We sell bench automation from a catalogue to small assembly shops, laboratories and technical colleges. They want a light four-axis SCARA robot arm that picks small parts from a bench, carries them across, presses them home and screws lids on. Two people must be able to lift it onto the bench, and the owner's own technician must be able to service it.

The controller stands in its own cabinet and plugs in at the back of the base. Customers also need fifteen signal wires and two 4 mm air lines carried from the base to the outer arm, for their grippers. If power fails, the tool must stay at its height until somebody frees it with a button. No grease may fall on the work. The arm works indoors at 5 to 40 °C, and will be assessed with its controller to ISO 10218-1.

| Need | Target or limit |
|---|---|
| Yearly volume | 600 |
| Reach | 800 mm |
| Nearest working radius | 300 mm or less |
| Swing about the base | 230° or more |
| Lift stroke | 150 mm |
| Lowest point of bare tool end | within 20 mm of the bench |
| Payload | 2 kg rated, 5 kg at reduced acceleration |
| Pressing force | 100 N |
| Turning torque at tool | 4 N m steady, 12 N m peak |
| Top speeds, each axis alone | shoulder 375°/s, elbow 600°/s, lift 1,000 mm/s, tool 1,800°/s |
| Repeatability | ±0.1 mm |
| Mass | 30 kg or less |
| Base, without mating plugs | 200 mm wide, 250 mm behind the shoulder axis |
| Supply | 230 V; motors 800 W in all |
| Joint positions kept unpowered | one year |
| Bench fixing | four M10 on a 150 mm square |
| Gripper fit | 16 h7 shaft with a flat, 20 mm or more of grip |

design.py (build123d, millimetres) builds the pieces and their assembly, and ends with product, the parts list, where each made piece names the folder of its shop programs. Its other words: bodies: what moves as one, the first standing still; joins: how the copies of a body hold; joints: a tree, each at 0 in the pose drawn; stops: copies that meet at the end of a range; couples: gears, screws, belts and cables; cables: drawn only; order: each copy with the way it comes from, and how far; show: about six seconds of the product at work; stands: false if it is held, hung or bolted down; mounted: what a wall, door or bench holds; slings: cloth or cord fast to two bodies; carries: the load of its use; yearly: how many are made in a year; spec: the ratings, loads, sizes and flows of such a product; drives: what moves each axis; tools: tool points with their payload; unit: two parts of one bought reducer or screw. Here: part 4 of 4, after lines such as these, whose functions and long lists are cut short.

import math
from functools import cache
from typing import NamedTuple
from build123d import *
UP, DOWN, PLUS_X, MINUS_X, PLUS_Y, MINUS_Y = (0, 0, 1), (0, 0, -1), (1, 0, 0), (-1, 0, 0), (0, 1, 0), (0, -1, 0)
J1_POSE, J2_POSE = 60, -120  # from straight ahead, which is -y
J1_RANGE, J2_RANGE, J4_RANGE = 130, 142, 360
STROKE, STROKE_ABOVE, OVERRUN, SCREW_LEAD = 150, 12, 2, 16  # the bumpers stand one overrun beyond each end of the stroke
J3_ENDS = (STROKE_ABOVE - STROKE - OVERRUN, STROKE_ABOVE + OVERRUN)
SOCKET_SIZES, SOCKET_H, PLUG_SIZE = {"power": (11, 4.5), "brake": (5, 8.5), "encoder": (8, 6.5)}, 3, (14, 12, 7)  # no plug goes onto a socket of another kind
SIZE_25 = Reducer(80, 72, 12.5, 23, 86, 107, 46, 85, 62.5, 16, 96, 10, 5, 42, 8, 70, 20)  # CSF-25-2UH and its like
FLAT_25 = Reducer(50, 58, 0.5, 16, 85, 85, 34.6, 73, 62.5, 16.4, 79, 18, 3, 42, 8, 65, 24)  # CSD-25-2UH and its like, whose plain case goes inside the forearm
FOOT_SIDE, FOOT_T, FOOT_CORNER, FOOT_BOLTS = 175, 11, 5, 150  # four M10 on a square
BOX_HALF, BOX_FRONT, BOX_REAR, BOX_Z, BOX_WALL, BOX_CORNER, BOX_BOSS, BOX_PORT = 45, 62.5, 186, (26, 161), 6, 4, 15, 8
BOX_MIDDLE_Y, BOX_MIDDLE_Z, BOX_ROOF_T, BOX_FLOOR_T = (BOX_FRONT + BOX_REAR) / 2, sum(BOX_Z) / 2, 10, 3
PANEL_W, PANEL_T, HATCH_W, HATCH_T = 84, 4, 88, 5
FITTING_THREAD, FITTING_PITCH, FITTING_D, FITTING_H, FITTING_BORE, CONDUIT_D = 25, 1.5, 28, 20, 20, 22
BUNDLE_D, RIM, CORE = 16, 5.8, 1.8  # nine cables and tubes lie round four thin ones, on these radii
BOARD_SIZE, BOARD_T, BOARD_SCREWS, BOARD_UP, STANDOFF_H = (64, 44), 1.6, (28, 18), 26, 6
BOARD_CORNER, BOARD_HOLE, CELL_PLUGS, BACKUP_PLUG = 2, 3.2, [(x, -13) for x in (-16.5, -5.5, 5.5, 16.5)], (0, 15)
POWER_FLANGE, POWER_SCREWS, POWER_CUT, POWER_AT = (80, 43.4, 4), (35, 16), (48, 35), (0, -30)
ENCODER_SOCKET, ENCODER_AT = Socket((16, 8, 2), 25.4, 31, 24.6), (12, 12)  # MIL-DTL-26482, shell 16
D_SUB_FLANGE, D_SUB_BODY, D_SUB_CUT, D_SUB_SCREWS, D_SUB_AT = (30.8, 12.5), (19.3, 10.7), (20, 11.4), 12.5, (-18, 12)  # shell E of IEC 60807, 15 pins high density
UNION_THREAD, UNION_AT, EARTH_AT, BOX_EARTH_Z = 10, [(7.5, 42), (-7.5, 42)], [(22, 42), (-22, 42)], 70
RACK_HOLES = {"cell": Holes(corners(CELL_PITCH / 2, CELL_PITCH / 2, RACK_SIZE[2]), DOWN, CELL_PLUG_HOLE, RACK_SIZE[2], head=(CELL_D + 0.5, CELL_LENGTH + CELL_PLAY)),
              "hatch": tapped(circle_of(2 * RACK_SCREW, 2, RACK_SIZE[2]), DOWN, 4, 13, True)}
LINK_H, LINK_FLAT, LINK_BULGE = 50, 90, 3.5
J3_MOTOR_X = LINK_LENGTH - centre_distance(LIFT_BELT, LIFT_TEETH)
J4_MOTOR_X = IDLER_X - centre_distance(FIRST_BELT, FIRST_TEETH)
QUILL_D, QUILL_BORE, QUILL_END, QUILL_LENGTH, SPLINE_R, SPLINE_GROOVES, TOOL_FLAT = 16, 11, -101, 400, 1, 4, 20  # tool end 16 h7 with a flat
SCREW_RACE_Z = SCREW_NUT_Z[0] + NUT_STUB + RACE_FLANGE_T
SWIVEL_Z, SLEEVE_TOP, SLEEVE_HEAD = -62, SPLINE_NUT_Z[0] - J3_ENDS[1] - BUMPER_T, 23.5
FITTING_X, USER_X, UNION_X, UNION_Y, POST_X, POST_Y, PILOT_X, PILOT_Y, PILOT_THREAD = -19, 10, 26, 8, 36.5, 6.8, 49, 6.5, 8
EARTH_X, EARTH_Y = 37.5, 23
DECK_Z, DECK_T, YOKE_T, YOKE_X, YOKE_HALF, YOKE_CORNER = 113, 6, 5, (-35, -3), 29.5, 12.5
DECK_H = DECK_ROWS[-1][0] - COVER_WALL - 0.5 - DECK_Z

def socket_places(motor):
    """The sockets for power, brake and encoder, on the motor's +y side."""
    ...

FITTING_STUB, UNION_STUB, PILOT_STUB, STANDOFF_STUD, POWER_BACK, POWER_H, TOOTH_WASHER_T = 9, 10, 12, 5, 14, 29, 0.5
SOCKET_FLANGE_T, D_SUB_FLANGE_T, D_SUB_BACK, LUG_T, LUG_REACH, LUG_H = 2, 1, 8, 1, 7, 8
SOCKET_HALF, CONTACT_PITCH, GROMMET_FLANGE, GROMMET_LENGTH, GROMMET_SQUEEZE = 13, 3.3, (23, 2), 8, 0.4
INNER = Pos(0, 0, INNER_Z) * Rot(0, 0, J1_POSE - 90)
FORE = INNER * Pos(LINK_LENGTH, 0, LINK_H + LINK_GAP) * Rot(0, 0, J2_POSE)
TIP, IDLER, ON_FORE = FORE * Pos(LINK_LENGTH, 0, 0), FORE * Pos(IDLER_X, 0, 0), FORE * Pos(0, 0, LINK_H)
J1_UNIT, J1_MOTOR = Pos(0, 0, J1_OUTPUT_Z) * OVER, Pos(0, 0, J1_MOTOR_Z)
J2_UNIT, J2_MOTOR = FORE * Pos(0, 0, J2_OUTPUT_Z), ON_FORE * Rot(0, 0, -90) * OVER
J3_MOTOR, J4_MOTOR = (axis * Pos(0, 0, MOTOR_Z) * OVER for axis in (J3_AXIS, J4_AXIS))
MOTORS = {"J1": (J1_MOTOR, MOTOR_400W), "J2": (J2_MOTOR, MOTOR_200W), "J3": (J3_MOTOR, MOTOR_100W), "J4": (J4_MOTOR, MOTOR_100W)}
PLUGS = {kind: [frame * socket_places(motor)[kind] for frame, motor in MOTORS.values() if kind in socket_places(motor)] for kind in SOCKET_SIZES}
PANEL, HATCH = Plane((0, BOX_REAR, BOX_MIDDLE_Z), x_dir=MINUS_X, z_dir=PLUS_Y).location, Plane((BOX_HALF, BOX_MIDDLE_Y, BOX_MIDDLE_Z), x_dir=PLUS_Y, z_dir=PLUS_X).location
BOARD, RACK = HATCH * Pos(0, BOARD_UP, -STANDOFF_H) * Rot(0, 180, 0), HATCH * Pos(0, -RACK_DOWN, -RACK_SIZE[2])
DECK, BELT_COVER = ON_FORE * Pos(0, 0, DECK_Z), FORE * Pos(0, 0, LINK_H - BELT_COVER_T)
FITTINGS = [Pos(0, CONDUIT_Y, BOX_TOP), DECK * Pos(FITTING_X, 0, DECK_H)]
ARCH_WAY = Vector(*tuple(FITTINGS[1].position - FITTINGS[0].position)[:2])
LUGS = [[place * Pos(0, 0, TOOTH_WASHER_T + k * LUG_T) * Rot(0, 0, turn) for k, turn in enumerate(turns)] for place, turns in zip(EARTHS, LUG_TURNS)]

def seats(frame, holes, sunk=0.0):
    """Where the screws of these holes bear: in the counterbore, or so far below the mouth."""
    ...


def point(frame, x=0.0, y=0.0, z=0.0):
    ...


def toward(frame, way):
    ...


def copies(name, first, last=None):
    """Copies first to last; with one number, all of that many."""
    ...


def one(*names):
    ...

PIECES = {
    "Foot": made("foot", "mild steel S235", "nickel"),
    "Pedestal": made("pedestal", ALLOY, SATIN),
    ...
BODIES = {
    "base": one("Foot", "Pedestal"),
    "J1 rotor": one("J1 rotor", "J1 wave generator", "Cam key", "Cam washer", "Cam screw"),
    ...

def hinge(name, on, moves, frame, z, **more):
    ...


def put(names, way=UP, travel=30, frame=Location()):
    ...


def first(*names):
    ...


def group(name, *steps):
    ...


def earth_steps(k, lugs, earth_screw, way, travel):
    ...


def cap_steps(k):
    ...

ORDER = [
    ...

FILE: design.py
    put("@forearm", UP, 20), put("Clamp ring-2", DOWN, 55), put(copies("J2 output screw", 8), DOWN, 65),
    put("Belt cover-1", UP, 10), put(copies("Belt cover screw", 6), UP, 15),
    # The harness comes ready in its conduit. Its upper end is fitted first, while the lower end is still free
    put(["Motor plug-2", "Encoder plug-2"], PLUS_Y, 10, J2_MOTOR), put(["Motor plug-3", "Brake plug-1", "Encoder plug-3"], PLUS_Y, 10, J3_MOTOR), put(["Motor plug-4", "Brake plug-2", "Encoder plug-4"], PLUS_Y, 10, J4_MOTOR),
    *earth_steps(2, (5, 5), "Earth screw-1", UP, 110),
    put(copies("Deck stud", 2), UP, 120), put(copies("Deck post", 2), UP, 120),
    group("deck", first("Deck plate-1"), put(["Conduit fitting-2", "User socket-2", "Brake release button-1", "Lamp-1"] + copies("Air union", 3, 4)), put("Cable grommet-2", DOWN, 25), put(copies("User socket screw", 3, 4))),
    put("@deck"), put("Earth washer-7"), put(copies("Deck screw", 4)),
    # The housing's window passes over the conduit's free end and down along it; for service the housing slides back up the conduit
    put("Elbow housing-1", UP, 160), put(copies("Housing screw", 8), UP, 15), put("Shaft cover-1", UP, 260), put(copies("Shaft cover screw", 4), UP, 15),
    # Only now is the lower end led into the box, and its contacts pushed into the sockets, on loops long enough for the panel to stand a hand's breadth off
    group("lower fitting", first("Conduit fitting-1"), put("Cable grommet-1", DOWN, 15)), put("@lower fitting"),
    group("panel", first("Connector panel-1"), put(one("Power socket", "Encoder socket", "User socket") + copies("Air union", 2) + ["Earth washer-4"], PLUS_Y),
          put(copies("Power socket screw", 4) + copies("Socket screw", 4) + copies("User socket screw", 2) + ["Earth screw-2"], PLUS_Y), *earth_steps(1, (1, 4), "Long earth screw-1", MINUS_Y, 30)),
    put("@panel", PLUS_Y), put(copies("Panel screw", 4), PLUS_Y),
    group("cells", first("Battery rack-1"), put(copies("Backup cell", 4), PLUS_X)),
    group("hatch", first("Battery hatch-1"), put(copies("Standoff", 4), MINUS_X, 15), put("Battery board-1", MINUS_X, 15), put(copies("Board screw", 4), MINUS_X, 15), put("@cells", MINUS_X, 15), put(copies("Rack screw", 2), PLUS_X, 20)),
    put("@hatch", PLUS_X, 40), put("Earth washer-6", PLUS_X, 10), put(copies("Hatch screw", 4), PLUS_X, 15),
    put("Access lid-1", UP, 10), put(copies("Lid screw", 4), UP, 15), put("Access lid-2", DOWN, 10), put(copies("Lid screw", 5, 8), DOWN, 15),
    *[step for k in range(1, 5) for step in cap_steps(k)],
]

# The conduit's arch lies in the upright plane through its two fittings: body, distance from the lower fitting, height, slope.
ARCH_FOOT, ARCH_HEAD = (Vector(point(place, z=FITTING_H)) for place in FITTINGS)
ARCH = [("base", 0, ARCH_FOOT.Z, 90), ("base", 8, 276, 79), ("inner link", 114, 463, 43), ("inner link", 251, 544, 20), ("inner link", 379, 566, -2), ("inner link", 473, 523, -49),
        ("forearm", ARCH_WAY.length, ARCH_HEAD.Z, -90)]


def arch(radius=0.0, clock=0.0):
    """The way through the conduit for a cable that lies so far off its middle."""
    along, up = ARCH_WAY.normalized(), Vector(UP)
    outward, aside = radius * math.cos(math.radians(clock)), radius * math.sin(math.radians(clock))
    way = []
    for body, s, z, slope in ARCH:
        c, n = math.cos(math.radians(slope)), math.sin(math.radians(slope))
        at = Vector(ARCH_FOOT.X, ARCH_FOOT.Y, z) + along * (s - outward * n) + up * outward * c + up.cross(along) * aside
        way.append([body, [round(v, 2) for v in at], [round(v, 4) for v in along * c + up * n]])
    return way


def in_base(x, y, z, way):
    return ["base", [x, y, z], toward(Location(), way)]


def in_housing(x, y, z, way):
    return ["forearm", point(ON_FORE, x, y, z), toward(ON_FORE, way)]


def cable(d, finish, *through):
    return {"d": d, "finish": finish, "through": list(through)}


def harness(kind, place, start, end):
    """From the connector box, through both fittings and the conduit, into the elbow housing. Places 0 to 8 lie round the bundle's rim, and 9 to 12 in its core."""
    way = arch(RIM, 40 * place) if place < 9 else arch(CORE, 90 * place)
    (x0, y0, _), (x1, y1, _) = way[0][1], way[-1][1]
    return cable(*kind, *start, ["base", [x0, y0, BOX_Z[1] - 2], UP], *way, ["forearm", [x1, y1, point(DECK)[2]], DOWN], *end)


def from_panel(at, back, x=0.0, y=0.0):
    """From the back of a socket or union that stands so far in from the panel's outer face."""
    return [in_base(*point(PANEL, at[0] + x, at[1] + y, PANEL_T - back), MINUS_Y)]


def from_power(x, y):
    return from_panel(POWER_AT, POWER_BACK, x, y)


def from_encoder(x, y):
    return from_panel(ENCODER_AT, SOCKET_HALF, x, y)


def service_loop(start, x):
    """The slack that lets the panel come away: down, forward and up again."""
    down = [in_base(x, 148, 88, DOWN)] * (start[0][1][2] > BOX_MIDDLE_Z)
    return [*start, *down, in_base(x, 126, 60, MINUS_Y), in_base(x, 104, 92, UP), in_base(x / 2, 136, 132, (0, 2, 1))]


def plug_height(axis, kind):
    return round(point(MOTORS[axis][0] * socket_places(MOTORS[axis][1])[kind])[2] - point(ON_FORE)[2], 2)


def to_belt_motor(axis, kind, height):
    """Over the elbow motor and along the housing's side to a plug of J3 or J4."""
    x, y = (J3_MOTOR_X, -23.5) if axis == "J3" else (J4_MOTOR_X, 23.5)
    return [in_housing(24, y, height, PLUS_X), in_housing(x - PLUG_SIZE[0] / 2, y, plug_height(axis, kind), PLUS_X)]


def to_j1(kind, x):
    _, y, z = point(PLUGS[kind][0], z=PLUG_SIZE[2])
    return [in_base(x, 125, z + 8, (0, -2, -1)), in_base(0, 76, z, MINUS_Y), in_base(0, y, z, MINUS_Y)]


def under_deck(x, y, depth, way=UP):
    return in_housing(x, y, DECK_Z + DECK_H - depth, way)


# The conduit has a bore of 17 and is itself the sheath: the wires in it are twisted ETFE cores for robots, with no jacket of their own except round the encoders' screens. They fill 52% of it.
POWER = (3.2, "orange plastic")  # 4 x 0.5 mm2, cores of 1.3
ENCODER = (4.2, "dark grey plastic")  # 3 screened pairs of 0.14 mm2
USER = (4, "dark grey plastic")  # 15 x 0.14 mm2, cores of 0.8
BRAKE, PILOT = (2, "yellow plastic"), (2.2, "dark grey plastic")  # 2 and 3 x 0.25 mm2, cores of 1
EARTH, AIR, BACKUP = (2.2, "green plastic"), (4, "blue plastic"), "red plastic"  # 1.5 mm2; tube 4 x 2.5
MOTOR_EARTHS = (2.6, "green plastic")  # the earth cores of two motors, 2 x 0.5 mm2, which leave their cables behind the power socket
PANEL_LUGS, FOREARM_LUGS, BOX_LUGS = ([point(place, LUG_REACH, 0, LUG_H) for place in stack] for stack in LUGS[:3])
# Rails, all from the controller's cabinet except the last:
#   motor power, 200 V three-phase from four servo drives: J1 2.8 A (9 peak), J2 1.6 A (5 peak), J3 and J4 1.1 A (3.5 peak) each, by twelve 10 A pins of the power socket
#     and one cable to each motor. The cabinet's two-channel emergency stop opens the drives' contactor and both brakes' outputs;
#     its breaker, the drives' current limits and its 24 V fuses protect every wire in the arm.
#   24 V, 0.3 A each: the brake outputs of the J3 and J4 drives, by four pins and two pairs. The brakes hold when they are dead; it takes both to lock the shaft's height.
#   24 V, 0.7 A: steady supply, backed by the cabinet's battery, to the release button, which feeds both brakes while it is pressed, the drives-on signal to the lamp, and their return: three pins, so 19 of 24 in all.
#   5 V, 0.1 A each: from each drive's encoder input, by the encoder socket and one screened cable to each encoder.
#   user signals, 24 V, 0.5 A a pin: from the rear user socket to the one on the deck. Two 4 mm air tubes, 6 bar, run between the unions.
#   earth: from the power socket's leading earth contact to the panel's earth screw, which also takes the motors' earth cores, and on to those of box and forearm; the panel has an earth screw outside too.
#     Serrated washers bite through the coats, under the lugs and under one screw each of box floor, hatch and deck. The pedestal is bonded by its screws in bare threads; the inner link holds no wire.
#   3.6 V, 0.1 mA an encoder: four backup cells, through the battery board's fuses and diodes to the encoder cables at their socket.
CABLES = [
    cable(CONDUIT_D, "black plastic", *arch()),
    cable(*POWER, *from_power(0, -8), *to_j1("power", 0)),
    cable(*ENCODER, *from_encoder(0, -6), in_base(-24, 152, 80, DOWN), *to_j1("encoder", -12)),
    harness(POWER, 0, service_loop(from_power(-8, 6), 6), [in_housing(-33, 14, 84, DOWN), in_housing(-34, 18, 60, DOWN), in_housing(-33.5, PLUG_SIZE[0] / 2, plug_height("J2", "power"), MINUS_Y)]),
    harness(AIR, 1, service_loop(from_panel(UNION_AT[0], UNION_STUB), -8), [in_housing(6, UNION_Y, 98, PLUS_X), under_deck(UNION_X, UNION_Y, UNION_STUB)]),
    harness(USER, 2, service_loop(from_panel(D_SUB_AT, D_SUB_BACK), 9), [in_housing(-6, 0, 99, PLUS_X), under_deck(USER_X, 0, D_SUB_BACK)]),
    harness(AIR, 3, service_loop(from_panel(UNION_AT[1], UNION_STUB), 2), [in_housing(6, -UNION_Y, 98, PLUS_X), under_deck(UNION_X, -UNION_Y, UNION_STUB)]),
    harness(ENCODER, 4, service_loop(from_encoder(-5, 3), -13), [in_housing(-31.5, 0, plug_height("J2", "encoder") + PLUG_SIZE[1] / 2, DOWN)]),
    harness(POWER, 5, service_loop(from_power(0, 6), -2), to_belt_motor("J3", "power", 80)),
    harness(ENCODER, 6, service_loop(from_encoder(0, 6), -18), to_belt_motor("J3", "encoder", 93)),
    harness(POWER, 7, service_loop(from_power(8, 6), -5), to_belt_motor("J4", "power", 80)),
    harness(ENCODER, 8, service_loop(from_encoder(5, 3), -23), to_belt_motor("J4", "encoder", 93)),
    harness(BRAKE, 9, service_loop(from_power(-8, 0), 4), to_belt_motor("J3", "brake", 86)),
    harness(BRAKE, 10, service_loop(from_power(8, 0), -11), to_belt_motor("J4", "brake", 86)),
    harness(PILOT, 11, service_loop(from_power(0, 0), 0), [in_housing(6, -15, 92, PLUS_X), in_housing(POST_X, -16, 104, (2, 0, 1)), under_deck(PILOT_X, -PILOT_Y, PILOT_STUB)]),
    harness(EARTH, 12, [in_base(*BOX_LUGS[0], PLUS_Y), in_base(-20, 98, 110, UP), in_base(-10, 136, 136, (0, 2, 1))], [in_housing(15, 27, 89, PLUS_X), in_housing(EARTH_X, 30, 60, DOWN), ["forearm", FOREARM_LUGS[0], DOWN]]),
    cable(*BRAKE, under_deck(PILOT_X + 2, -PILOT_Y, PILOT_STUB, DOWN), in_housing(PILOT_X + 1, 0, 111, PLUS_Y), under_deck(PILOT_X, PILOT_Y, PILOT_STUB)),
    cable(*BRAKE, under_deck(PILOT_X, -PILOT_Y - 2, PILOT_STUB, DOWN), in_housing(PILOT_X - 3, -23, 98, DOWN), to_belt_motor("J3", "brake", 0)[1]),
    cable(*BRAKE, under_deck(PILOT_X - 2, -PILOT_Y, PILOT_STUB, DOWN), in_housing(PILOT_X - 4, 8, 109, (0, 3, -1)), in_housing(J3_MOTOR_X, 24, 90, (2, 0, -1)), to_belt_motor("J4", "brake", 0)[1]),
    cable(*EARTH, *from_power(18, 0), in_base(-27, 156, 95, UP), in_base(*PANEL_LUGS[0], PLUS_Y)),
    cable(*EARTH, in_base(*PANEL_LUGS[1], MINUS_Y), in_base(-30, 130, 48, MINUS_Y), in_base(*BOX_LUGS[1], MINUS_Y)),
    *[cable(*MOTOR_EARTHS, *from_power(x, 10), in_base(-x - 12, 148, 105, UP), in_base(*end, PLUS_Y)) for x, end in zip((4, 12), PANEL_LUGS[2:])],
    *[cable(2, BACKUP, in_base(*point(place), MINUS_X), in_base(*point(place * Pos(0, 0, -5)), MINUS_X), in_base(4, *point(BOARD, x, y - 14)[1:], UP), in_base(*point(BOARD, x, y, BOARD_T), PLUS_X))
      for place, (x, y) in zip(seats(RACK, RACK_HOLES["cell"]), CELL_PLUGS)],
    cable(3, BACKUP, in_base(*point(BOARD, *BACKUP_PLUG, BOARD_T), MINUS_X), in_base(0, 90, 132, MINUS_X), in_base(-28, 120, 122, PLUS_Y), [*from_encoder(0, 0)[0][:2], PLUS_Y]),
]

product = {
    "name": "Four-axis SCARA robot, 800 mm reach",
    "yearly": 600,
    "pieces": PIECES,
    "bodies": BODIES,
    "joins": [["Foot dowel-1", "Pedestal-1", "press"], ["Top ring dowel-1", "Pedestal-1", "press"], ["J1 dowel-1", "Inner link-1", "press"], ["J2 dowel-1", "Inner link-1", "press"],
              *[[post, "Forearm-1", "press"] for post in copies("Jack post", 2) + one("Tension post")],
              ["Buffer-1", "Stop block-1", "press"], *[[f"Stop sleeve-{k}", f"Stop pin-{k}", "press"] for k in (1, 2)],
              ["Idler bearing inner ring-1", "Idler shaft-1", "press"], ["Upper idler bearing inner ring-1", "Idler shaft-1", "press"], ["Upper idler bearing outer ring-1", "Bearing carrier-1", "press"],
              *[[f"Cable grommet-{k}", f"Conduit fitting-{k}", "press"] for k in (1, 2)],
              ["Swivel bearing inner ring-1", "Swivel sleeve-1", "press"], ["Swivel bearing outer ring-1", "Bellows ring-1", "press"],
              *[[collar, "Quill-1", "clamp"] for collar in copies("Stroke collar", 2)],
              ["Bumper-1", "Swivel sleeve-1", "glue"], ["Bumper-2", "Stroke collar-2", "glue"], ["Thrust washer-1", "Bumper-2", "glue"],
              *[[band, cuff, "clamp"] for band, cuff in zip(copies("Band clamp", 2), copies("Bellows cuff", 2))],
              *[[cuff, "Bellows-1", "sew"] for cuff in copies("Bellows cuff", 2)],
              # Each cuff is stretched over its neck, and what holds it there is its band clamp
              ["Bellows cuff-1", "Lower nut housing-1", "press"], ["Bellows cuff-2", "Bellows ring-1", "press"],
              # The plugs latch on their sockets
              *[[f"{plug}-{k}", f"{axis} {part}-1", "press"] for plug, part, axes in (("Motor plug", "stator", MOTORS), ("Encoder plug", "encoder", MOTORS), ("Brake plug", "brake", ("J3", "J4")))
                for k, axis in enumerate(axes, 1)]],
    # The ranges of J1, J2 and J4 are the controller's. Beyond them the J1 pin meets the buffer at 142 degrees, and the J2 pin's sleeve the inner link's flank at 151.
    "joints": [hinge("J1", "base", "inner link", INNER, 0, range=[-J1_RANGE - J1_POSE, J1_RANGE - J1_POSE]),
               hinge("J2", "inner link", "forearm", FORE, 0, range=[-J2_RANGE - J2_POSE, J2_RANGE - J2_POSE]),
               hinge("J4", "forearm", "spline nut", TIP, 0, range=[-J4_RANGE, J4_RANGE]),
               {"name": "J3", "type": "slide", "on": "spline nut", "moves": "quill", "at": point(TIP), "axis": UP, "range": list(J3_ENDS)},
               hinge("J1 motor", "base", "J1 rotor", J1_MOTOR, 0), hinge("J2 motor", "forearm", "J2 rotor", J2_MOTOR, 0),
               hinge("J3 motor", "forearm", "J3 rotor", J3_MOTOR, 0), hinge("J4 motor", "forearm", "J4 rotor", J4_MOTOR, 0),
               hinge("screw nut", "forearm", "screw nut", TIP, SCREW_RACE_Z), hinge("idler", "forearm", "idler", IDLER, LINK_H / 2),
               hinge("bellows swivel", "quill", "bellows ring", TIP, SWIVEL_Z)],
    "stops": [{"joint": "J3", "at": J3_ENDS[1], "between": ["Bumper-1", "Spline nut-1"]}, {"joint": "J3", "at": J3_ENDS[0], "between": ["Thrust washer-1", "Screw nut-1"]}],

    "couples": [{"follows": "J1 motor", "drive": "J1", "ratio": -SIZE_25.ratio, "between": ["J1 wave generator-1", "J1 flexspline-1"], "unit": True},
                {"follows": "J2 motor", "drive": "J2", "ratio": FLAT_25.ratio, "between": ["J2 wave generator-1", "J2 flexspline-1"], "unit": True},
                # The lift is the screw nut's turn against the shaft's, so the J3 motor also turns along with J4; this couple follows J3 alone
                {"follows": "screw nut", "drive": "J3", "ratio": -360 / SCREW_LEAD, "between": ["Screw nut-1", "Quill-1"], "unit": True},
                {"follows": "J3 motor", "drive": "screw nut", "between": ["J3 motor pulley-1", "Screw nut pulley-1"], "belt": "J3 belt-1"},
                {"follows": "idler", "drive": "J4", "between": ["Idler shaft-1", "Spline nut pulley-1"], "belt": "J4 second belt-1"},
                {"follows": "J4 motor", "drive": "idler", "between": ["J4 motor pulley-1", "Idler pulley-1"], "belt": "J4 first belt-1"}],
    # The bellows unfolds between its cuffs and never comes taut
    "slings": [["Bellows-1", "forearm", "bellows ring"]],
    # J1: 1.27 N m x 80 and J2: 0.64 N m x 50, held within the reducers' ratings. J3: 0.32 N m x 44/36 on a 16 mm lead gives 130 N at 85%. J4: 0.32 N m x 15 gives 4.3 N m at 90%.
    # Each speed is that axis's greatest; where J1 and J2 move together, the controller slows them by the payload so that neither passes its peak.
    "drives": [{"joint": "J1", "by": one("J1 stator", "J1 rotor"), "rated": 63, "peak": 137, "speed": 375},
               {"joint": "J2", "by": one("J2 stator", "J2 rotor"), "rated": 25, "peak": 56, "speed": 600},
               {"joint": "J3", "by": one("J3 stator", "J3 rotor"), "rated": 100, "peak": 250, "speed": 1000, "brake": True, "with": "J4"},
               {"joint": "J4", "by": one("J4 stator", "J4 rotor"), "rated": 4, "peak": 12, "speed": 1800, "brake": True}],
    "tools": [{"on": "Quill-1", "at": point(TIP, z=QUILL_END), "payload_kg": 5}],  # the greatest payload; 2 kg at full acceleration
    "cables": CABLES,
    "order": ORDER,
    "show": [{"move": {"J1": -20, "J2": 60}, "seconds": 0.9}, {"move": {"J3": -120}, "seconds": 0.5}, {"move": {"J3": 0}, "seconds": 0.5},
             {"move": {"J1": -110, "J2": 190, "J4": 180, "bellows swivel": -180}, "seconds": 1.4}, {"move": {"J3": -130, "J4": 360, "bellows swivel": -360}, "seconds": 0.7}, {"move": {"J3": 0}, "seconds": 0.5},
             {"move": {"J1": 0, "J2": 0, "J4": 0, "bellows swivel": 0}, "seconds": 1.5}],
    "carries": [{"on": ["Quill-1"], "newtons": 50}],
    "stands": False,
    "mounted": ["Foot-1"],
    "spec": {"grams": 25000,
             "volts": 230, "watts": 800, "mates": [["Foot-1", f"holes {FOOT_BOLTS}"]], "loads": [{"on": "Quill-1", "newtons": 100, "way": UP, "at": point(TIP, z=QUILL_END)}]},
}
